Hello,

We sell films and games made for red-and-blue 3D viewing. Customers who wear spectacles can't put ordinary 3D glasses over them, so we'd like a clip-on pair: red over the wearer's left eye, blue over the right, flipping up out of view while the clip stays on. We expect to sell 100,000 a year.

They must fit ordinary spectacles with lenses 1.5 to 6 mm thick and 14 to 22 mm between the lenses. Most fronts curve or wrap a little; a few are quite flat. The filters should sit close in front without touching the spectacle lenses, and whatever holds on must not scratch them or squeeze them with more than 3 N in all. Each filter should be at least 50 mm wide and 35 mm high, even in colour, and suit eyes 54 to 70 mm apart. Keep the whole thing under 145 mm wide and 12 g, since it hangs on someone's nose.

People will put it on with one hand, often in a dim room. Opening it should take no more than 15 N from the thumb. It should survive 5,000 times on and off, and a careless 30 N squeeze.

The filters should lift by at least 90 degrees and stay where they're put, up or down. Neither they nor the clip may shift when the wearer moves quickly; please allow for 3 g. Children will also push on a filter that is already at the end of its travel. About 1.5 N at its free edge must not bend or break anything.

Use is indoors, with skin oil and a damp cloth now and then.

Kind regards

**Design reasoning**

Sizes are in mm from the flip axis: x sideways, y to the rear, z up.

**1. What the spectacles and the wearer ask**

- The clip must open well past 6 mm, because a rim often stands proud of its lens.
- At 3 g, a 9 g clip pulls with 0.009 × 29.4 = 0.26 N.
- The two filters weigh about 5.3 g, centred 20 mm below the axis. At 3 g they put 0.0053 × 29.4 × 20 = 3.1 N mm on the hinge.
- A 1.5 N push at a filter's lower edge, 39.5 mm down, gives 59 N mm.

**2. Hold on beside the nose**

Hooks round the outer lens edges would need adjusting for every frame width. The gap at the nose varies by only 8 mm, so I clamp there, with prongs 26.2 mm apart. The front tips begin 11.25 mm from the centre. A 22 mm bridge puts the lens edge at 11 mm, so the whole tip lies on the lens. Two wings, 52 mm across, rest on the spectacles' top, set the height and stop rocking.

**3. A pinch clamp with a real spring**

A one-piece moulded clip loses. A leaf 20 mm long and 1 mm thick, bent by 8 mm, is strained 3 × 1 × 8 / (2 × 20²) = 3 %, and it relaxes on a thick lens. So a lever turns on the body under a steel torsion spring.

- **Travel:** the rear tips are 21.2 mm below the pivot. Turning by 24° opens them by 8.5 mm at their lower ends and 6.9 at their upper ones.
- **Spring:** two coils of 4.4 turns, of 0.6 mm wire on a 3 mm mean diameter, give about 1 N mm a degree (2EI/L, with 45 mm of wire in each). They sit wound by 25°, of which play and flex take an estimated 12°.
- **Grip:** a 6 mm lens meets the rear tips at their upper ends, only 14 mm below the pivot. It adds 20°, so a spring wound by 42° would squeeze it with 50 N mm / 14 = 3.6 N, which is too much. Wound by 25° it gives (25 − 12 + 20) / 14 = 2.4 N, and stays under 3 N as long as play and flex take more than 3°. A 1.5 mm lens adds 4° and is held with only 17 / 21.2 = 0.8 N, still three times the pull at 3 g.
- **Stress:** full opening winds the spring to 49°, or about 48 N mm. Each coil sees 24.1 / 0.0212 mm³ = 1,140 MPa. Stainless spring wire, good for about 1,400, would bear that too, but music wire keeps more in hand.

**4. Rear prongs of wire, front prongs of stiff nylon**

The rear prongs pass behind the rim, so they must be slender. As a straight 21 mm cantilever under 0.4 N, 1.3 mm steel wire bends 0.05 mm; nylon of that size would bend 3 mm. One 301 wire forms both prongs and the crossbar. A U in its middle is buried in the thumb tab, so the tab can't slip round it.

The front prongs, 2.8 × 1.7 mm, belong to the body. It is PA6 with 30 % glass, because moist unfilled nylon has about a sixth of the stiffness and would give away the spring's wind. All four ends wear silicone tips. The front ones stand 1.25 mm proud of their prongs, to clear the rim.

**5. Filters that sit close but flat**

Glass 1.1 mm thick would weigh 11 g for the pair, nearly the whole allowance. Dyed polycarbonate weighs 5.3 g, and an even wall gives an even colour.

The spectacle lens starts 6.6 mm behind the filter's foremost inner point. A 130 mm curve sweeps back 12.9 mm at the outer corner, 6.3 mm too far for a flat front. A 200 mm curve sweeps 8.1 mm. It would still reach 1.5 mm into a quite flat front, though each degree of wrap gives back 0.9 mm. So the curve is 300 mm: it sweeps 300 − √(300² − 56.5²) = 5.4 mm and clears flat fronts by 1.2 mm. The price is an outer corner that stands 2.7 mm further off a curved front.

**6. A flip hinge that knows two positions**

One carrier of 1.5 mm wire holds both filters, so they move together. Friction alone would need 3.1 / (2 × 0.1 × 0.75) = 21 N on a greased bar, and would fade with wear. Instead the bar has cam flats, pressed by a U-shaped leaf with an estimated 11 N.

- **Down:** the flat has 8° to spare, so the leaf bears on its front edge, 0.32 mm ahead of the axis. That holds the arms on the body's shoulders with 11 × 0.32 = 3.5 N mm, before friction.
- **Up, at 100°:** the leaf lies square on a second flat. Its edge is 0.40 mm off the axis and resists with 4.4 N mm.
- **Between:** a third flat keeps the edges that pass under the leaf within 0.68 mm of the axis, below the bar's 0.75 mm round. The leaf therefore stays between the flats' ends and keeps the bar central.

The raised position is a detent. A push there swings the filters on, until the arms meet the hooks at 220°; only then does its 59 N mm prise at the cover.

**7. Closing it without screws**

The cover is welded to the two saddles that carry the bar, and shuts the leaf in. The crossbar slides under two hooks from behind, and posts formed upright behind it keep it there. Each filter has two rivets 5 mm apart, so it can't turn on its arm.

**Making the pieces, at 100,000 a year**

Every piece is made to drawing; none is a catalogue part.

- **Body:** injection moulded, opening front to back with 0.6° of draft. A slide forms the saddles from above. The posts are moulded lying.
- **Cover:** injection moulded in unfilled PA6, the body's base resin, so that they weld.
- **Thumb tab:** PA6 moulded over the painted lever wire.
- **Filters:** injection moulded in dyed polycarbonate, gated on the edge.
- **Lever wire and carrier:** CNC wire forming. The lever's ends get upset rings to hold the tips. The carrier, of 304, has its ends flattened and pierced and its cam ground.
- **Clamp spring:** coiled, stress-relieved, zinc plated and baked.
- **Spring pin:** 2 mm 304 wire, cut to 9 mm.
- **Flip spring:** 0.25 mm 301 strip, blanked and formed, with inner bends of 1 mm.
- **Rivets:** cold-headed brass with hollow tails.
- **Tips:** compression-moulded silicone.

**Assembly**

1. Thread the pin through the clamp spring and snap it into the overmoulded tab. With a hot tool, press the stock round the slots' mouths flush with the hubs, which narrows the mouths from 1.8 to 0.6 mm behind the 2 mm pin. Fit the four tips.
2. Lay the greased carrier in the saddles.
3. Push the flip spring on from behind.
4. Weld the cover on from above.
5. Slide the lever in from behind; a blade lifts the spring's free tails on to the 10° ramp at the shelf's rear, and they slide up it. Heat-form the posts upright.
6. Rivet the filters on, red at the wearer's left.

**Check against the brief**

| Target | Verdict |
|---|---|
| Under 145 mm wide | met, 130.7 |
| Under 12 g | met, about 9 |
| Filter at least 50 × 35 mm | met, about 59 × 39 |
| Eyes 54 to 70 mm apart | met; pupils lie 18 mm or more inside the filter's side edges |
| Even colour | met; the rivet seats are 1.45 mm thick against 1.1, but the steel arm behind them is as wide as they are, 2.94 mm, and hides them; only their flanks show, 0.35 × tan 58° = 0.56 mm wide, near the filter's inner edge |
| Lenses 1.5 to 6 mm thick | met, opens 6.9 mm at the least; a rim over 0.9 mm proud of a 6 mm lens may catch, and would need a wider opening |
| 14 to 22 mm between lenses | met, tips from 11.25 mm out against 22 / 2 = 11; if a lens edge slopes away beside them, the prongs must stand wider |
| Filters don't touch the spectacles | met, by 6.6 − 5.4 = 1.2 mm on quite flat fronts and more on curved ones, unless the rim stands further proud than that |
| No scratching | soft tips; to be tested |
| Squeeze up to 3 N | met, about 33 / 14 = 2.4 on a 6 mm lens, with play and flex as estimated |
| Thumb force up to 15 N | met, 6 at the tab's end and 8 a further 2 mm in |
| One hand, dim room | not shown; try whether a finger reaches under the bridge through the 13.6 mm between the filters, or cut them back there |
| 5,000 openings | to be tested |
| 30 N squeeze | the tab lands on the cover, which spares the spring; to be tested |
| Flip of 90° or more | met, 100° |
| Clip stays on at 3 g | about 0.8 N of friction on a 1.5 mm lens (both faces, coefficient 0.5) against 0.26; to be tested |
| Filters stay put at 3 g | 3.5 and 4.4 against about 3.3 N mm, arms and rivets included; narrow, so the leaf must press harder; to be tested |
| 1.5 N at a filter's edge | raised, it swings on to 220°, where the arms lever the bar forward and up against saddles and cover with at most 59 / 4.1 = 14 N, for which the cover's weld must be worked out; lowered, a push at the lower edge gives 44 N mm / 0.104 mm³ = 425 MPa at the arm's first hole, and one at the outer edge twists the flat about as hard, too much for soft 304, so it relies on the cold-worked ends, whose yield strength the drawing must set; to be tested |
| Skin oil, damp cloth | to be tested |

**Weak spots still open**

- A leaf formed 0.1 mm too wide loses about a third of its force and may let the filters shift at 3 g, so its gap needs checking and its strip thickening, to give 3.3 / (0.32 × 2/3) = 15.5 N.
- A thin filter on two rivets may yield from about 5 N on its outer edge, against the 1.5 N asked.
- The pin's snap catches by only 0.1 mm a side; after assembly the clamp spring presses the pin home, except near full opening, where the snap would leave it to friction. If it slips out there, a wound spring flies loose toward the wearer's face. The slots' mouths, pressed shut with heat, catch it by 0.7 mm a side, and samples must be pulled to see that they hold; if not, plugs must be welded into the mouths.
- Heat-formed posts in glass-filled nylon may crack, so the first samples need a close look; if they do, the bend must be wider.

design.py (build123d, millimetres) builds the pieces and their assembly, and ends with product, the parts list, where each made piece names the folder of its shop programs. Its other words: bodies: what moves as one, the first standing still; joins: how the copies of a body hold; joints: a tree, each at 0 in the pose drawn; holds_by: the pair that keeps a setting, or hand, or load; flexible: thin and springy; stops: copies that meet at the end of a range; springs: their two ends; order: each copy with the way it comes from, and how far; show: about six seconds of the product at work; stands: false if it is held, hung or bolted down; set: formed after fitting; bends: pressed aside as the other moves; yearly: how many are made in a year; spec: the ratings, loads, sizes and flows of such a product.

FILE: design.py
"""Clip-on flip-up red-blue 3D glasses. Sizes are from the flip axis, which runs along x; -y is the front."""
from math import cos, radians, sin

from build123d import *


AXIS_HEIGHT = 39.5  # flip axis above the lenses' lower edge
PLAY = 0.2  # in both pivots
DRAFT = 0.6

# Lenses
LENS_T = 1.1
LENS_R = 300
LENS_APEX = Vector(10, -0.65, -12.5)  # foremost point of the hollow face
LENS_OUTLINE = [(6.8, -13.5), (7.7, -8.1), (10.7, -4.7), (16.6, -2), (25, -0.8), (35, -0.4), (45, -0.7), (55, -2.2),
                (60.3, -4.1), (63.2, -7.4), (65, -14), (65.3, -21), (64, -29), (61.5, -33.4), (56.7, -36.2),
                (48, -38.4), (34, -AXIS_HEIGHT), (22, -38.4), (15.3, -35.9), (11.6, -31.7), (8.4, -23.4)]
LENS_HOLE, SEAT_SLOPE = 1.6, 58  # rivet holes, and the flank of the flat seat that lies on the arm

# Carrier
BAR_D = 1.5
BAR_HALF, BAR_BEND_R = 8, 3  # corner of bar and arm
ARM_SPLAY, ARM_LENGTH, ARM_END_ROUND = 8.5, 17, 0.7
FLAT_LENGTH, FLAT_T, FLAT_W, FLAT_BLEND = 12.3, 0.4 * BAR_D, 1.96 * BAR_D, 1.2 * BAR_D
CAM_HEIGHT = 0.55  # the cam is two flats in the bar's middle, so far from its axis
CREST_HEIGHT = 0.65  # a third flat between them keeps the flip spring below the bar's round all through the flip
CAM_LEAD, FLIP = 8, 100  # one flat shuts the lenses with so many degrees to spare, the other holds them raised
FLIP_STOP = 220  # forced past that, the lenses swing on until the arms lie on the hooks

# Rivets
RIVET_STATIONS = (10, 15)  # down the arm
HEAD_D, HEAD_H, HEAD_RIM = 2.5, 0.8, 0.2
RIVET_D = 1.5  # in the lens
RIVET_DRAW = 0.15  # its shoulder stands so far short of the arm, so that the rolled tail draws the head on to the lens
TENON_D, TENON_BORE, BORE_DEPTH, RIVET_HOLE = 1.1, 0.7, 0.3, 1.2  # hollow tail, and its hole in the arm
ROLL_D, ROLL_H = 1.7, 0.2  # the tail as rolled over

# Body
PARTING_Y, FRAME_T, EDGE_R = 3.85, 1.7, 0.4  # middle plane, thickness and edges of wings and prongs
BASE_TOP, BASE_BOTTOM = -BAR_D / 2, -2.7  # the carrier's bar lies on the shelf
SHELF_HALF, SHELF_FRONT = 5, -2.2
SADDLE_TOP, SADDLE_GAP, BEARING_Y = 1.5, 0.05, 0.07  # the bar's bearings, with their play at the rear; they locate the cover
WELD_TOP, WELD_SHEAR = 0.8, 0.2  # up to here the saddles are so much over the cover's inside, and melt into it
RAMP_Y, RAMP_SLOPE = 2, 10  # leads the clamp spring's tails on to the shelf
SHOULDER_HALF, SHOULDER_R = 10.6, 1.5
WING_HALF, WING_BOTTOM = 26, -2.3
PAD_LENGTH, PAD_BACK, PAD_HEEL_R, PAD_END_R = 5.6, 10, 2.6, 1
PRONG_X, PRONG_W, PRONG_END = 13.1, 2.8, -17.7
ARCH = [(3.5, BASE_BOTTOM), (9.3, -5.2), (11.5, -11)]  # over the nose
HAUNCH = [(13.8, -5), (14.4, -3.3), (16, BASE_BOTTOM)]  # from prong to wing
TONGUE_W, TONGUE_T, TONGUE_LENGTH = 2.6, 1.3, 6.5  # inside the front tips
HOOK_X, HOOK_W, HOOK_TOP, HOOK_BACK, HOOK_TIP = 7.7, 2.2, 2.9, 7.2, 6.7
POST_X, POST_W, POST_T, POST_TOP = 10.3, 1.8, 1.5, 1.7  # the posts stand behind the crossbar

# Cover
COVER_HALF, COVER_FRONT, COVER_BACK, COVER_TOP, COVER_R = 5.2, -2.4, 3.7, 2.9, 0.2
COVER_WALL, KEY_W, KEY_BOTTOM = 0.7, 5, -2.2
LANDING_Y = 2  # behind this its top is bevelled, and the open tab lands flat on it
TAIL_SLOT_W, TAIL_SLOT_TOP = 1.1, 0.5  # for the clamp spring's tails

# Flip spring
LEAF_T, LEAF_W, LEAF_R, LEAF_CORNER = 0.25, 5.8, 1, 0.3
LEAF_TIP, LEAF_BACK, LEAF_BOTTOM, LEAF_GAP = -1.3, 2.9, -2.45, 0.1
LEAF_LEG = 3.7  # the upper one
LIP_LENGTH, LIP_ANGLE = 0.65, 30  # that leg's end is turned up, to ride on to the cam
LEAF_BEND = 92.5  # it is drawn free, 0.3 into the cam; fitted, it stands square and presses with 11 N

# Lever wire
PIVOT = Vector(0, 5.8, 1)
LEVER_D = 1.3
LEVER_HALF, LEVER_BEND_R = 15.7, 2
BOW, BOW_R = Vector(LEVER_HALF, 13, -3.6), 3.5
KNEE, KNEE_R = Vector(13.9, 8, -13.8), 3
LEVER_END_Z = -20.2
U_FOOT, U_HALF, U_HEIGHT, U_R = 6, 4.6, 3.25, 1.5  # the U that keys the wire in the tab
OPENING = 24  # opens the tips by 8.5

# Thumb tab
TAB_SLOPE, TAB_LENGTH, TAB_CORNER, TAB_EDGE_R = 31, 8.2, 3.2, 0.5
TAB_ROOT_W, TAB_END_W, TAB_UNDER, TAB_END_T = 9.2, 7.8, 2.45, 1.4
ROOT_SKIN, ROOT_DEPTH, ROOT_R, ROOT_BLEND = 0.55, 2.6, 1, 3.5  # resin round the wire's U widens the root
HUB_D, CHEEK_X, CHEEK_T, CHEEK_NOSE = 3.3, 3.85, 0.8, 0.3
RIB_W, RIB_END = 1.8, 5.8  # under the tab, on either side of the spring's loop

# Spring pin
PIN_D, PIN_LENGTH = 2, 9  # carries the clamp spring's coils
PIN_PLAY, PIN_MOUTH = 0.1, 1.8  # its ends snap into slots in the hubs, and the wound spring presses them further in
MOUTH_SHUT, MOUTH_STOCK_W, MOUTH_STOCK = 0.6, 3, 0.25  # stock behind the hubs, pressed flush with heat, narrows the mouths

# Clamp spring
SPRING_D, COIL_R, COIL_PITCH, COIL_TURNS, COIL_X = 0.6, 1.5, 0.62, 4, 3.45
TAIL_LENGTH, TAIL_DROP, LOOP_LENGTH, LOOP_RISE = 3.5, 1, 2.9, 11
SPRING_FREE = 25  # degrees of preload

# Soft tips
FRONT_TIP_W, FRONT_TIP_R, FRONT_TIP_END = 3.7, 1.4, 1.2
FRONT_TIP_T = 4.2  # stands proud of the prong, which then clears the spectacles' rim
REAR_TIP_D, REAR_TIP_BORE = 2.3, 6
TIP_GRIP = 0.25  # each bore is so much under its prong
BARB, BARB_LENGTH = 0.3, 0.6  # each prong ends in a ring so much thicker, over which its tip is stretched

CAM_FLATS = [(-CAM_LEAD, CAM_HEIGHT), ((FLIP - CAM_LEAD) / 2, CREST_HEIGHT), (FLIP, CAM_HEIGHT)]  # angle and height
LEAF_RUNS = [(LEAF_BACK - LEAF_T / 2 - LEAF_TIP, 0), (CAM_HEIGHT - LEAF_BOTTOM + LEAF_T, LEAF_BEND),
             (LEAF_LEG, LEAF_BEND), (LIP_LENGTH, -LIP_ANGLE)]  # each length of the strip, and the bend before it
NOTCH_W, NOTCH_FLOOR = LEAF_W + 2 * LEAF_GAP, LEAF_BACK - LEAF_T - LEAF_GAP
SEAT_R = (LEVER_D + PLAY) / 2
LENS_FRONT = LENS_APEX.Y - LENS_T
GRIP = FLAT_T / 2 - LENS_FRONT
RIVET_SHOULDER = FLAT_T + RIVET_DRAW - GRIP
BASE_MIDDLE = (BASE_TOP + BASE_BOTTOM) / 2
LEVER_END = Vector(PRONG_X, PARTING_Y + (FRONT_TIP_T + REAR_TIP_D) / 2, LEVER_END_Z)
ROOT_HALF = LEVER_D / 2 + ROOT_SKIN
ROOT_TOP, HUB_END = U_HEIGHT + ROOT_HALF, HOOK_X - HOOK_W / 2 - PLAY
COIL_ANGLE = 360 * COIL_TURNS + 180 - TAB_SLOPE - LOOP_RISE - TAIL_DROP
TAB_PLACE = Pos(PIVOT) * Rot(90 - TAB_SLOPE, 0, 0)
TAB_STOP = (Vector(0, LANDING_Y, COVER_TOP) - PIVOT).rotate(Axis.X, TAB_SLOPE - OPENING - 90)
PARTING = Plane.XZ.offset(-PARTING_Y)
FROM_EDGE = (Align.CENTER, Align.MAX)


def other_side(p):
    return Vector(-p.X, p.Y, p.Z)


def both_sides(corners, radii):
    """A wire's corners and bend radii from end to end, out of those from its middle outward."""
    return [other_side(p) for p in corners[::-1]] + corners, radii[::-1] + radii


def on_arm(length):
    return Vector(BAR_HALF + length * sin(radians(ARM_SPLAY)), 0, -length * cos(radians(ARM_SPLAY)))


def carrier_wire(arm=ARM_LENGTH):
    return both_sides([on_arm(0), on_arm(arm)], [BAR_BEND_R])


def lever_wire():
    u_top = (TAB_PLACE * Pos(U_HALF, U_HEIGHT)).position
    return both_sides([u_top, PIVOT + (U_FOOT, 0, 0), PIVOT + (LEVER_HALF, 0, 0), BOW, KNEE, LEVER_END],
                      [U_R, U_R, LEVER_BEND_R, BOW_R, KNEE_R])


def round_wire(path, d):
    with BuildPart() as wire:
        with BuildSketch(Plane(path @ 0, z_dir=path % 0)):
            Circle(d / 2)
        sweep(path=path)
    return wire.part


def lens_ball(radius):
    return Pos(LENS_APEX + (0, LENS_R, 0)) * Rot(0, 0, 90) * Sphere(radius)


def make_red_lens():
    holes = [Vector(on_arm(s).X, on_arm(s).Z) for s in RIVET_STATIONS]
    shell = lens_ball(LENS_R + LENS_T) - lens_ball(LENS_R)
    with BuildPart() as lens:
        with BuildSketch(Plane.XZ):
            with BuildLine():
                Spline(*LENS_OUTLINE, periodic=True)
            make_face()
        extrude(amount=LENS_R / 2, both=True)
        add(shell, mode=Mode.INTERSECT)
        with BuildSketch(Plane.XZ.offset(FLAT_T / 2)):
            SlotCenterPoint((holes[0] + holes[1]) / 2, holes[0], FLAT_W)
        extrude(amount=-LENS_APEX.Y - FLAT_T / 3, taper=-SEAT_SLOPE)
        with BuildSketch(Plane.XZ):
            with Locations(*holes):
                Circle(LENS_HOLE / 2)
        extrude(amount=GRIP, mode=Mode.SUBTRACT)
    return lens.part


def make_blue_lens():
    return mirror(make_red_lens(), Plane.YZ)


def make_carrier():
    corners, radii = carrier_wire(ARM_LENGTH - FLAT_LENGTH - FLAT_BLEND)
    arm = Plane(corners[-1], x_dir=(0, 1, 0), z_dir=on_arm(1) - on_arm(0))
    with BuildPart() as carrier:
        with BuildSketch(arm):
            Circle(BAR_D / 2)
        with BuildSketch(arm.offset(FLAT_BLEND)) as flat:
            Rectangle(FLAT_T, FLAT_W)
        loft()
        extrude(flat.sketch, FLAT_LENGTH - ARM_END_ROUND)
        with BuildSketch(Plane(on_arm(ARM_LENGTH - ARM_END_ROUND), x_dir=arm.y_dir, z_dir=arm.x_dir)):
            Ellipse(FLAT_W / 2, ARM_END_ROUND)
        extrude(amount=FLAT_T / 2, both=True)
        with Locations(*[Pos(on_arm(s)) * Rot(90, 0, 0) for s in RIVET_STATIONS]):
            Hole(RIVET_HOLE / 2)
        mirror(about=Plane.YZ)
        with BuildLine() as path:
            FilletPolyline(*corners, radius=radii)
        add(round_wire(path.wire(), BAR_D))
        with Locations(*[Rot(angle, 0, 0) * Pos(0, 0, height + BAR_D / 2) for angle, height in CAM_FLATS]):
            Box(NOTCH_W, BAR_D, BAR_D, mode=Mode.SUBTRACT)  # the flip spring lies between the flats' ends and stops side play
    return carrier.part


def make_rivet(rolled=True):
    """Semi-tubular, with a shoulder. The head bears on z = 0. Before it is rolled over, the tail's metal is more tube."""
    r, rim, tenon, bore, shoulder = RIVET_D / 2, HEAD_D / 2, TENON_D / 2, TENON_BORE / 2, RIVET_SHOULDER
    if rolled:
        tail = [(tenon, -GRIP), (ROLL_D / 2, -GRIP), (ROLL_D / 2, -GRIP - ROLL_H)]
    else:
        tail = [(tenon, -GRIP - ROLL_H * (ROLL_D**2 - TENON_BORE**2) / (TENON_D**2 - TENON_BORE**2))]
    with BuildPart() as rivet:
        with BuildSketch(Plane.XZ):
            with BuildLine():
                Polyline((rim, HEAD_RIM), (rim, 0), (r, 0), (r, shoulder), (tenon, shoulder), *tail,
                         (bore, tail[-1][1]), (bore, BORE_DEPTH - GRIP), (0, BORE_DEPTH - GRIP), (0, HEAD_H))
                TangentArc((0, HEAD_H), (rim, HEAD_RIM), tangent=(1, 0))
            make_face()
        revolve(axis=Axis.Z)
    return rivet.part


def leaf_notch():
    # room in the shelf for the flip spring's back and lower leg, open to the rear
    floor, tip, below = NOTCH_FLOOR, LEAF_TIP - LEAF_GAP, BASE_BOTTOM - 1
    with BuildPart() as notch:
        with BuildSketch(Plane.YZ) as profile:
            Polygon((floor, 0), (floor, LEAF_BOTTOM), (tip, LEAF_BOTTOM), (tip, below), (PIVOT.Y, below), (PIVOT.Y, 0), align=None)
            fillet(profile.vertices().sort_by_distance((floor, LEAF_BOTTOM))[0], LEAF_R)
        extrude(amount=NOTCH_W / 2, both=True)
    return notch.part


def lug(x, width, top, bottom, back):
    """A drafted block that runs back from the bridge's middle plane."""
    with BuildPart() as block:
        with BuildSketch(PARTING):
            with Locations((x, top)):
                RectangleRounded(width, top - bottom, COVER_R, align=FROM_EDGE)
        extrude(amount=PARTING_Y - back, taper=DRAFT)
    return block.part


def hook():
    """Stands in front of the crossbar and reaches over it."""
    y, z = PIVOT.Y, PIVOT.Z
    with BuildPart() as jaw:
        add(lug(HOOK_X, HOOK_W, HOOK_TOP, BASE_MIDDLE, HOOK_BACK))
        extrude(jaw.faces().sort_by(Axis.Y)[0], FRAME_T / 2, taper=DRAFT)
        with BuildSketch(Plane.YZ.offset(HOOK_X)):
            with Locations((y, z)):
                Circle(SEAT_R)
            Polygon((y - SEAT_R, z), (y - SEAT_R, BASE_BOTTOM), (HOOK_BACK, BASE_BOTTOM), (HOOK_BACK, HOOK_TOP - EDGE_R),
                    (HOOK_TIP, z + SEAT_R), (y, z + SEAT_R), align=None)
        extrude(amount=HOOK_W, both=True, mode=Mode.SUBTRACT)
    return jaw.part


def post(moulded):
    """Moulded lying, and heat-formed upright once the crossbar is under the hooks."""
    y, z = PIVOT.Y + SEAT_R + POST_T / 2, BASE_TOP - POST_T / 2
    with BuildPart() as finger:
        with BuildSketch(Plane.YZ.offset(POST_X)):
            with BuildLine() as path:
                FilletPolyline((PARTING_Y, z), (y, z), (y, POST_TOP), radius=POST_T)
            trace(line_width=POST_T)
        extrude(amount=POST_W / 2, both=True)
    return lug(POST_X, POST_W, BASE_TOP, BASE_TOP - POST_T, PARTING_Y + path.wire().length) if moulded else finger.part


def rest_pad():
    """The end of a wing, which lies on top of the spectacles."""
    front, thinning = PARTING_Y - FRAME_T / 2, (PAD_BACK - PARTING_Y) * sin(radians(DRAFT))
    with BuildPart() as pad:
        with BuildSketch(Plane.XY.offset(BASE_TOP)) as plan:
            with Locations((WING_HALF - PAD_LENGTH / 2, PAD_BACK)):
                Rectangle(PAD_LENGTH, PAD_BACK - front, align=FROM_EDGE)
            fillet(plan.vertices().group_by(Axis.Y)[-1], PAD_HEEL_R)
            fillet(plan.vertices().group_by(Axis.Y)[0].sort_by(Axis.X)[-1], PAD_END_R)
        extrude(amount=WING_BOTTOM - BASE_TOP)
        fillet([e for f in pad.faces().filter_by(Plane.XY) for e in f.edges()], EDGE_R)
        with BuildSketch(Plane.YZ):
            Polygon((front, WING_BOTTOM), (PARTING_Y, WING_BOTTOM), (PAD_BACK, WING_BOTTOM + thinning),
                    (PAD_BACK, BASE_TOP - thinning), (PARTING_Y, BASE_TOP), (front, BASE_TOP), align=None)
        extrude(amount=WING_HALF, mode=Mode.INTERSECT)
    return pad.part


def room_plan(grow=0):
    """The cover's inside, seen from above."""
    depth = COVER_BACK - COVER_FRONT - 2 * COVER_WALL
    with BuildSketch() as plan:
        with Locations((0, (COVER_FRONT + COVER_BACK) / 2)):
            RectangleRounded(2 * (COVER_HALF - COVER_WALL + grow), depth + 2 * grow, EDGE_R + grow)
    return plan.sketch


def saddles(shear):
    # the bar's two bearings, on to which the cover is shear welded
    with BuildPart() as blocks:
        for grow, top in ((-SADDLE_GAP, SADDLE_TOP), (shear, WELD_TOP)):
            with BuildSketch(Plane.XY.offset(BASE_MIDDLE)):
                add(room_plan(grow))
                Rectangle(NOTCH_W, 2 * COVER_BACK, mode=Mode.SUBTRACT)
            extrude(amount=top - BASE_MIDDLE)
        with Locations((0, BEARING_Y, BASE_MIDDLE)):
            Box(2 * COVER_HALF, BAR_D + PLAY, 2 * COVER_BACK, mode=Mode.SUBTRACT)
    return blocks.part


def make_body(moulded=False):
    """As it leaves the mould, its posts still lie and its saddles have their stock for the weld."""
    inner, outer, wing = PRONG_X - PRONG_W / 2, PRONG_X + PRONG_W / 2, WING_HALF - PAD_LENGTH / 2
    with BuildPart() as body:
        with BuildSketch(PARTING):  # half the bridge, a wing and a front prong
            with BuildLine():
                Polyline(ARCH[0], (0, BASE_BOTTOM), (0, BASE_TOP), (wing, BASE_TOP), (wing, WING_BOTTOM),
                         (WING_HALF - PAD_LENGTH, WING_BOTTOM), HAUNCH[2])
                ThreePointArc(*HAUNCH)
                Polyline(HAUNCH[0], (outer, PRONG_END), (inner, PRONG_END), ARCH[2])
                Spline(*ARCH, tangents=[(1, 0), Vector(inner, PRONG_END) - ARCH[2]])
            make_face()
        extrude(amount=FRAME_T / 2, both=True)
        rims = ShapeList(e for f in body.faces().filter_by(Plane.XZ) for e in f.edges())
        fillet(rims - rims.group_by(Axis.X)[0] - rims.group_by(Axis.X)[-1] - rims.group_by(Axis.Z)[0], EDGE_R)
        with BuildSketch(Plane.XY.offset(PRONG_END)):
            with Locations((PRONG_X, PARTING_Y)):
                SlotOverall(TONGUE_W, TONGUE_T)
        extrude(amount=-TONGUE_LENGTH)
        with BuildSketch(Plane.XY.offset(PRONG_END - TONGUE_LENGTH)):
            with Locations((PRONG_X, PARTING_Y)):
                SlotOverall(TONGUE_W + BARB, TONGUE_T + BARB)
        extrude(amount=BARB_LENGTH)
        # the ledge takes the tab's hubs when the thumb presses them down
        ledge = lug((CHEEK_X + POST_X) / 2, POST_X - CHEEK_X, BASE_TOP, WING_BOTTOM, HOOK_BACK)
        add([rest_pad(), hook(), ledge, post(moulded)])
        mirror(about=Plane.YZ)
        # shoulders, on which the carrier's arms stop, and the shelf under the cover
        for half, front, corner in ((SHOULDER_HALF, BAR_D / 2, SHOULDER_R), (SHELF_HALF, SHELF_FRONT, EDGE_R)):
            with BuildSketch(PARTING):
                with Locations((0, BASE_MIDDLE)):
                    Rectangle(2 * half, BASE_TOP - BASE_BOTTOM)
            extrude(amount=PARTING_Y - front, taper=DRAFT)
            fillet(body.edges().filter_by(Axis.Z).group_by(Axis.Y)[0], corner)
        add(saddles(WELD_SHEAR if moulded else 0))
        with BuildSketch(Plane.YZ):  # ramp for the clamp spring's tails
            foot = Vector(RAMP_Y, BASE_TOP) + Vector(PIVOT.Y, 0).rotate(Axis.Z, -RAMP_SLOPE)
            Polygon((RAMP_Y, BASE_TOP), foot, (foot.X, SADDLE_TOP), (RAMP_Y, SADDLE_TOP), align=None)
        extrude(amount=CHEEK_X, both=True, mode=Mode.SUBTRACT)
        add(leaf_notch(), mode=Mode.SUBTRACT)
    return body.part


def cover_room():
    # room for saddles and flip spring, notches that keep the bar down, and slots for the clamp spring's tails
    with BuildPart() as room:
        with BuildSketch(Plane.XY.offset(BASE_TOP)):
            add(room_plan())
        extrude(amount=COVER_TOP - COVER_WALL - BASE_TOP)
        fillet(room.faces().sort_by(Axis.Z)[-1].edges(), COVER_R)
        with BuildSketch(Plane.YZ):
            Circle((BAR_D + PLAY) / 2)
            Rectangle(BAR_D + PLAY, BAR_D, align=FROM_EDGE)
        extrude(amount=COVER_HALF, both=True)
        with BuildSketch(Plane.XZ):
            with Locations((-COIL_X, TAIL_SLOT_TOP), (COIL_X, TAIL_SLOT_TOP)):
                RectangleRounded(TAIL_SLOT_W, TAIL_SLOT_TOP - BASE_MIDDLE, EDGE_R, align=FROM_EDGE)
        extrude(amount=-COVER_BACK)
    return room.part

def make_cover():
    with BuildPart() as cover:
        with BuildSketch(Plane.XY.offset(BASE_TOP)):
            with Locations((0, COVER_BACK)):
                RectangleRounded(2 * COVER_HALF, COVER_BACK - COVER_FRONT, EDGE_R, align=FROM_EDGE)
        extrude(amount=COVER_TOP - BASE_TOP, taper=DRAFT)
        fillet(cover.faces().sort_by(Axis.Z)[-1].edges(), COVER_R)
        split(bisect_by=Plane((0, LANDING_Y, COVER_TOP), z_dir=Vector(0, 0, 1).rotate(Axis.X, OPENING - TAB_SLOPE)), keep=Keep.BOTTOM)
        add(cover_room(), mode=Mode.SUBTRACT)
        with BuildSketch(Plane.XY.offset(BASE_TOP)):  # key that shuts the flip spring in
            with Locations((0, COVER_BACK)):
                Rectangle(KEY_W, COVER_WALL, align=FROM_EDGE)
        extrude(amount=KEY_BOTTOM - BASE_TOP)
    return cover.part


def make_flip_spring():
    corners, heading = [Vector(LEAF_TIP, LEAF_BOTTOM - LEAF_T / 2)], 0
    for length, bend in LEAF_RUNS:
        heading += bend
        corners.append(corners[-1] + Vector(length, 0).rotate(Axis.Z, heading))
    with BuildPart() as leaf:
        with BuildSketch(Plane.YZ):
            with BuildLine():
                FilletPolyline(*corners, radius=LEAF_R + LEAF_T / 2)
            trace(line_width=LEAF_T)
        extrude(amount=LEAF_W / 2, both=True)
        fillet([e for end in leaf.faces().filter_by(GeomType.PLANE).sort_by(SortBy.AREA)[:2] for e in end.edges().sort_by(SortBy.LENGTH)[:2]], LEAF_CORNER)
    return leaf.part

def make_lever_wire():
    corners, radii = lever_wire()
    with BuildLine() as path:
        FilletPolyline(*corners, radius=radii)
    with BuildPart() as lever:
        with BuildSketch(Plane(LEVER_END, z_dir=KNEE - LEVER_END)):
            Circle((LEVER_D + BARB) / 2)
        extrude(amount=BARB_LENGTH)
        mirror(about=Plane.YZ)
        add(round_wire(path.wire(), LEVER_D))
    return lever.part


def pin_slots(mouth):
    # for the spring pin's ends, open to the rear
    with BuildPart() as slots:
        with BuildSketch(Plane.YZ):
            Circle((PIN_D + PIN_PLAY) / 2)
            Rectangle(mouth, HUB_D, align=FROM_EDGE)
        extrude(amount=PIN_LENGTH / 2 + PIN_PLAY, both=True)
    return slots.part


def tab_form(moulded=False):
    """The tab's outside. The pivot is the x axis, and the tab points along z."""
    stop, heel, buried = TAB_STOP, ROOT_DEPTH / 2, TAB_UNDER + TAB_EDGE_R
    with BuildPart() as tab:
        with BuildSketch(Plane.XZ) as plan:
            Trapezoid(TAB_ROOT_W, TAB_LENGTH, Vector(TAB_ROOT_W - TAB_END_W, 2 * TAB_LENGTH).get_angle(Vector(1, 0)),
                      align=(Align.CENTER, Align.MIN))
            fillet(plan.vertices().group_by(Axis.Y)[-1], TAB_CORNER)
        extrude(amount=-ROOT_TOP)
        with BuildSketch(Plane.YZ):  # it thins toward its end
            Polygon((TAB_UNDER - 0.1, -1), (ROOT_TOP, -1), (TAB_UNDER + TAB_END_T, TAB_LENGTH + 1), (TAB_UNDER + 0.1, TAB_LENGTH + 1), align=None)
        extrude(amount=TAB_ROOT_W, both=True, mode=Mode.INTERSECT)
        fillet([e for f in tab.faces().sort_by(SortBy.AREA)[-2:] for e in f.edges().sort_by(Axis.Z)[1:]], TAB_EDGE_R)
        with BuildPart() as root:  # arch round the wire's U
            with BuildSketch() as arch:
                Polygon((0, 0), (HUB_END, 0), (HUB_END, HUB_D / 2), (U_HALF + ROOT_HALF - ROOT_SKIN, ROOT_TOP), (0, ROOT_TOP), align=None)
                fillet(arch.vertices().group_by(Axis.Y)[-1].sort_by(Axis.X)[-1], U_R + ROOT_HALF)
                fillet(arch.vertices().group_by(Axis.X)[-1].sort_by(Axis.Y)[-1], U_R)
                RectangleRounded(2 * CHEEK_X, 2 * (U_HEIGHT - ROOT_HALF), COVER_R, mode=Mode.SUBTRACT)
            extrude(amount=ROOT_DEPTH / 2, both=True)
            rims = [e for f in root.faces().filter_by(Plane.XY) for e in f.edges()]
            fillet([e for e in rims if e.center().Y > U_HEIGHT and e.center().X > 1 or e.center().X > U_FOOT - ROOT_SKIN], ROOT_R)
        with BuildSketch(Plane.YZ):  # blend from the arch into the tab's underside
            Polygon((U_HEIGHT - ROOT_HALF, heel), (U_HEIGHT, heel), (U_HEIGHT, heel + ROOT_BLEND), align=None)
        extrude(amount=CHEEK_X)
        with BuildSketch(Plane.YZ.offset(CHEEK_X)):  # cheek that lands on the cover at full opening
            nose = stop.Z + CHEEK_NOSE
            Polygon((0, 0), (U_HEIGHT, 0), (U_HEIGHT, nose), (stop.Y + CHEEK_NOSE, nose), (stop.Y, stop.Z),
                    (stop.Y, HUB_D / 2 + CHEEK_NOSE), (0, heel), align=None)
        extrude(amount=CHEEK_T)
        with BuildSketch(Plane.YZ.offset(CHEEK_X)):  # rib that lands with it, and stiffens the tab
            Polygon((stop.Y, heel), (buried, heel), (buried, RIB_END), (stop.Y, stop.Z), align=None)
        extrude(amount=-RIB_W)
        with BuildSketch(Plane.YZ.offset(CHEEK_X)):  # hub that runs beside the hook
            Circle(HUB_D / 2)
        extrude(amount=HUB_END - CHEEK_X)
        if moulded:
            with BuildSketch(Plane.YZ.offset(CHEEK_X)):  # stock that shuts the slot's mouth
                Rectangle(MOUTH_STOCK_W, HUB_D / 2 + MOUTH_STOCK, align=FROM_EDGE)
            extrude(amount=PIN_LENGTH / 2 + PIN_PLAY - CHEEK_X)
        add(pin_slots(PIN_MOUTH if moulded else MOUTH_SHUT), mode=Mode.SUBTRACT)
        split(bisect_by=Plane.YZ)
        mirror(about=Plane.YZ)
    return tab.part


def make_thumb_tab(moulded=False):
    """As it leaves the mould, its pin slots are still open."""
    return tab_form(moulded) - TAB_PLACE.inverse() * make_lever_wire()


def make_spring_pin():
    with BuildPart() as pin:
        Cylinder(PIN_D / 2, PIN_LENGTH, rotation=(0, 90, 0))
    return pin.part


def spring_path():
    """About the pivot: tail, coil, loop, coil, tail."""
    coil_plane = Plane((-COIL_X, 0, 0), x_dir=Vector(0, 0, -1).rotate(Axis.X, TAIL_DROP), z_dir=(1, 0, 0))
    coil = coil_plane * Helix(COIL_PITCH, COIL_PITCH * COIL_ANGLE / 360, COIL_R).edge()
    tail, loop = (Vector(0, -1, 0).rotate(Axis.X, angle) for angle in (TAIL_DROP, -TAB_SLOPE - LOOP_RISE))
    with BuildLine() as path:
        Line(coil @ 0 + tail * TAIL_LENGTH, coil @ 0)
        add([coil.trim(turn / COIL_TURNS, (turn + 1) / COIL_TURNS) for turn in range(COIL_TURNS)])
        leg = Line(coil @ 1, coil @ 1 + loop * LOOP_LENGTH)
        mirror(about=Plane.YZ)
        TangentArc(leg @ 1, other_side(leg @ 1), tangent=loop)
    return path.wire()


def make_clamp_spring():
    return round_wire(spring_path(), SPRING_D)


def make_front_tip():
    """Open at z = 0, closed below."""
    with BuildPart() as tip:
        with BuildSketch():
            SlotOverall(FRONT_TIP_T, FRONT_TIP_W, rotation=90)
        extrude(amount=-TONGUE_LENGTH - FRONT_TIP_END)
        fillet(tip.faces().sort_by(Axis.Z)[0].edges(), FRONT_TIP_R)
        with BuildSketch():
            SlotOverall(TONGUE_W - TIP_GRIP, TONGUE_T - TIP_GRIP)
        extrude(amount=-TONGUE_LENGTH, mode=Mode.SUBTRACT)
    return tip.part


def make_rear_tip():
    """The wire's end lies at the origin, and the mouth above it."""
    with BuildPart() as tip:
        Sphere(REAR_TIP_D / 2, arc_size2=0, align=None)
        with BuildSketch():
            Circle(REAR_TIP_D / 2)
            Circle((LEVER_D - TIP_GRIP) / 2, mode=Mode.SUBTRACT)
        extrude(amount=REAR_TIP_BORE)
    return tip.part


CLIP = Pos(0, 0, AXIS_HEIGHT)
LEVER_ENDS = [(LEVER_END, KNEE), (other_side(LEVER_END), other_side(KNEE))]

if __name__ == "__main__":
    rivet, front_tip, rear_tip = make_rivet(), make_front_tip(), make_rear_tip()
    rivet_places = [Pos(side * on_arm(s).X, LENS_FRONT, on_arm(s).Z) * Rot(90, 0, 0) for side in (1, -1) for s in RIVET_STATIONS]
    assembly = Compound(children=[
        CLIP * make_body(),  # Body-1
        CLIP * make_cover(),  # Cover-1
        CLIP * make_flip_spring(),  # Flip spring-1
        CLIP * make_carrier(),  # Carrier-1
        CLIP * make_red_lens(),  # Red lens-1
        CLIP * make_blue_lens(),  # Blue lens-1
        *[CLIP * place * rivet for place in rivet_places],  # Rivet
        CLIP * make_lever_wire(),  # Lever wire-1
        CLIP * TAB_PLACE * make_thumb_tab(),  # Thumb tab-1
        CLIP * Pos(PIVOT) * make_clamp_spring(),  # Clamp spring-1
        *[CLIP * Pos(side * PRONG_X, PARTING_Y, PRONG_END) * front_tip for side in (1, -1)],  # Front tip
        *[CLIP * Plane(end, z_dir=knee - end).location * rear_tip for end, knee in LEVER_ENDS],  # Rear tip
        CLIP * Pos(PIVOT) * make_spring_pin(),  # Spring pin-1
    ])


def at(x, y, z):
    return [x, y, z + AXIS_HEIGHT]


RIVETS = [f"Rivet-{n}" for n in (1, 2, 3, 4)]
THUMB = (TAB_PLACE * Pos(0, TAB_UNDER + TAB_END_T, TAB_LENGTH - 1)).position
product = {
    "name": "Clip-on flip-up red-blue 3D glasses",
    "yearly": 100000,
    "pieces": {
        # glass-filled, so that prongs and bridge don't give or creep under the clamp spring
        "Body": {"folder": "body", "material": "PA6-GF30", "finish": "black plastic", "set": True},
        "Cover": {"folder": "cover", "material": "PA6", "finish": "black plastic"},
        # both springs are stress-relieved after forming
        "Flip spring": {"folder": "flip_spring", "material": "stainless spring steel 301", "finish": "blackened steel", "flexible": True},
        # lightly drawn wire, whose ends harden as they are flattened
        "Carrier": {"folder": "carrier", "material": "stainless steel 304", "finish": "black paint"},
        "Red lens": {"folder": "red_lens", "material": "PC", "finish": "#e80010 clear"},
        "Blue lens": {"folder": "blue_lens", "material": "PC", "finish": "#0010e8 clear"},
        "Rivet": {"folder": "rivet", "material": "brass C260", "finish": "blackened brass", "set": True},
        "Lever wire": {"folder": "lever_wire", "material": "stainless spring steel 301", "finish": "black paint"},
        "Thumb tab": {"folder": "thumb_tab", "material": "PA6", "finish": "black plastic", "set": True},
        # music wire (EN 10270-1 SH), zinc plated and passivated black
        "Clamp spring": {"folder": "clamp_spring", "material": "spring steel", "finish": "blackened steel", "flexible": True},
        "Spring pin": {"folder": "spring_pin", "material": "stainless steel 304", "finish": "blackened steel"},
        "Front tip": {"folder": "front_tip", "material": "silicone", "finish": "black rubber"},
        "Rear tip": {"folder": "rear_tip", "material": "silicone", "finish": "black rubber"},
    },
    "bodies": {
        "clip": ["Body-1", "Cover-1", "Flip spring-1", "Front tip-1", "Front tip-2"],
        "lenses": ["Carrier-1", "Red lens-1", "Blue lens-1", *RIVETS],
        "lever": ["Lever wire-1", "Thumb tab-1", "Spring pin-1", "Rear tip-1", "Rear tip-2"],
    },
    "joins": [
        ["Cover-1", "Body-1", "weld"],  # ultrasonic
        ["Thumb tab-1", "Lever wire-1", "overmould"],
        ["Spring pin-1", "Thumb tab-1", "snap"],  # then the slots' mouths are pressed shut with heat
        # the tips are stretched over the prongs' end rings
        *[[f"Front tip-{n}", "Body-1", "press"] for n in (1, 2)],
        *[[f"Rear tip-{n}", "Lever wire-1", "press"] for n in (1, 2)],
        # each hollow tail is rolled over behind the arm, and draws the head on to the lens
        *[[name, "Carrier-1", "stake"] for name in RIVETS],
    ],
    "joints": [
        {"name": "flip", "type": "hinge", "on": "clip", "moves": "lenses", "at": at(0, 0, 0), "axis": [-1, 0, 0], "range": [0, FLIP_STOP],
         "holds_by": ["Flip spring-1", "Carrier-1"]},
        {"name": "pinch", "type": "hinge", "on": "clip", "moves": "lever", "at": at(*PIVOT), "axis": [1, 0, 0], "range": [0, OPENING]},
    ],
    "stops": [
        {"joint": "flip", "at": 0, "between": ["Carrier-1", "Body-1"]},
        {"joint": "flip", "at": FLIP_STOP, "between": ["Carrier-1", "Body-1"]},
        {"joint": "pinch", "at": 0, "between": ["Rear tip-1", "Front tip-1"]},
        {"joint": "pinch", "at": OPENING, "between": ["Thumb tab-1", "Cover-1"]},
    ],
    "bends": [["Flip spring-1", "Carrier-1"]],
    "springs": [{"copy": "Clamp spring-1", "from": ["clip", at(*PIVOT + spring_path() @ 0)], "to": ["lever", at(*PIVOT + spring_path() @ 0.5)]}],
    "order": [
        {"put": ["Body-1"]},
        {"put": ["Front tip-1", "Front tip-2"], "from": [0, 0, -1], "travel": 10},
        {"put": ["Carrier-1"], "from": [0, 0, 1], "travel": 10},  # cam and bearings are greased
        {"put": ["Flip spring-1"], "from": [0, 1, 0], "travel": 10},
        {"put": ["Cover-1"], "from": [0, 0, 1], "travel": 10},
        {"group": "spring", "steps": [{"put": ["Clamp spring-1"]}, {"put": ["Spring pin-1"], "from": [1, 0, 0], "travel": 12}]},
        {"group": "lever", "steps": [
            {"put": ["Lever wire-1"]},
            {"put": ["Thumb tab-1"], "from": [0, 0, 1], "travel": 10},  # it is not slid on, but moulded round the wire
            {"put": ["@spring"], "from": list(Vector(0, 1, 0).rotate(Axis.X, -TAB_SLOPE)), "travel": 10},
            *[{"put": [f"Rear tip-{n}"], "from": list((end - knee).normalized()), "travel": 10} for n, (end, knee) in enumerate(LEVER_ENDS, 1)],
        ]},
        {"put": ["@lever"], "from": [0, 1, 0], "travel": 15},  # then the body's posts are formed up behind it
        {"put": ["Red lens-1", "Blue lens-1"], "from": [0, -1, 0], "travel": 20},
        {"put": RIVETS, "from": [0, -1, 0], "travel": 10},
    ],
    "show": [
        {"move": {"pinch": OPENING}, "seconds": 1},
        {"move": {"pinch": 0}, "seconds": 1},
        {"move": {"flip": FLIP}, "seconds": 2},
        {"move": {"flip": 0}, "seconds": 2},
    ],
    "stands": False,
    # loads: a hard pinch on the tab; the lever at full opening, half as much again as its spring gives; a lens pushed on its stop until the clamp gives way
    "spec": {"size": [130.5, None, 48], "grams": 9,
             "loads": [{"on": "Thumb tab-1", "newtons": 30, "way": [0, 0, -1], "at": at(*THUMB)},
                       {"joint": "pinch", "newton_metres": 0.07}, {"joint": "flip", "newton_metres": 0.06}]},
}
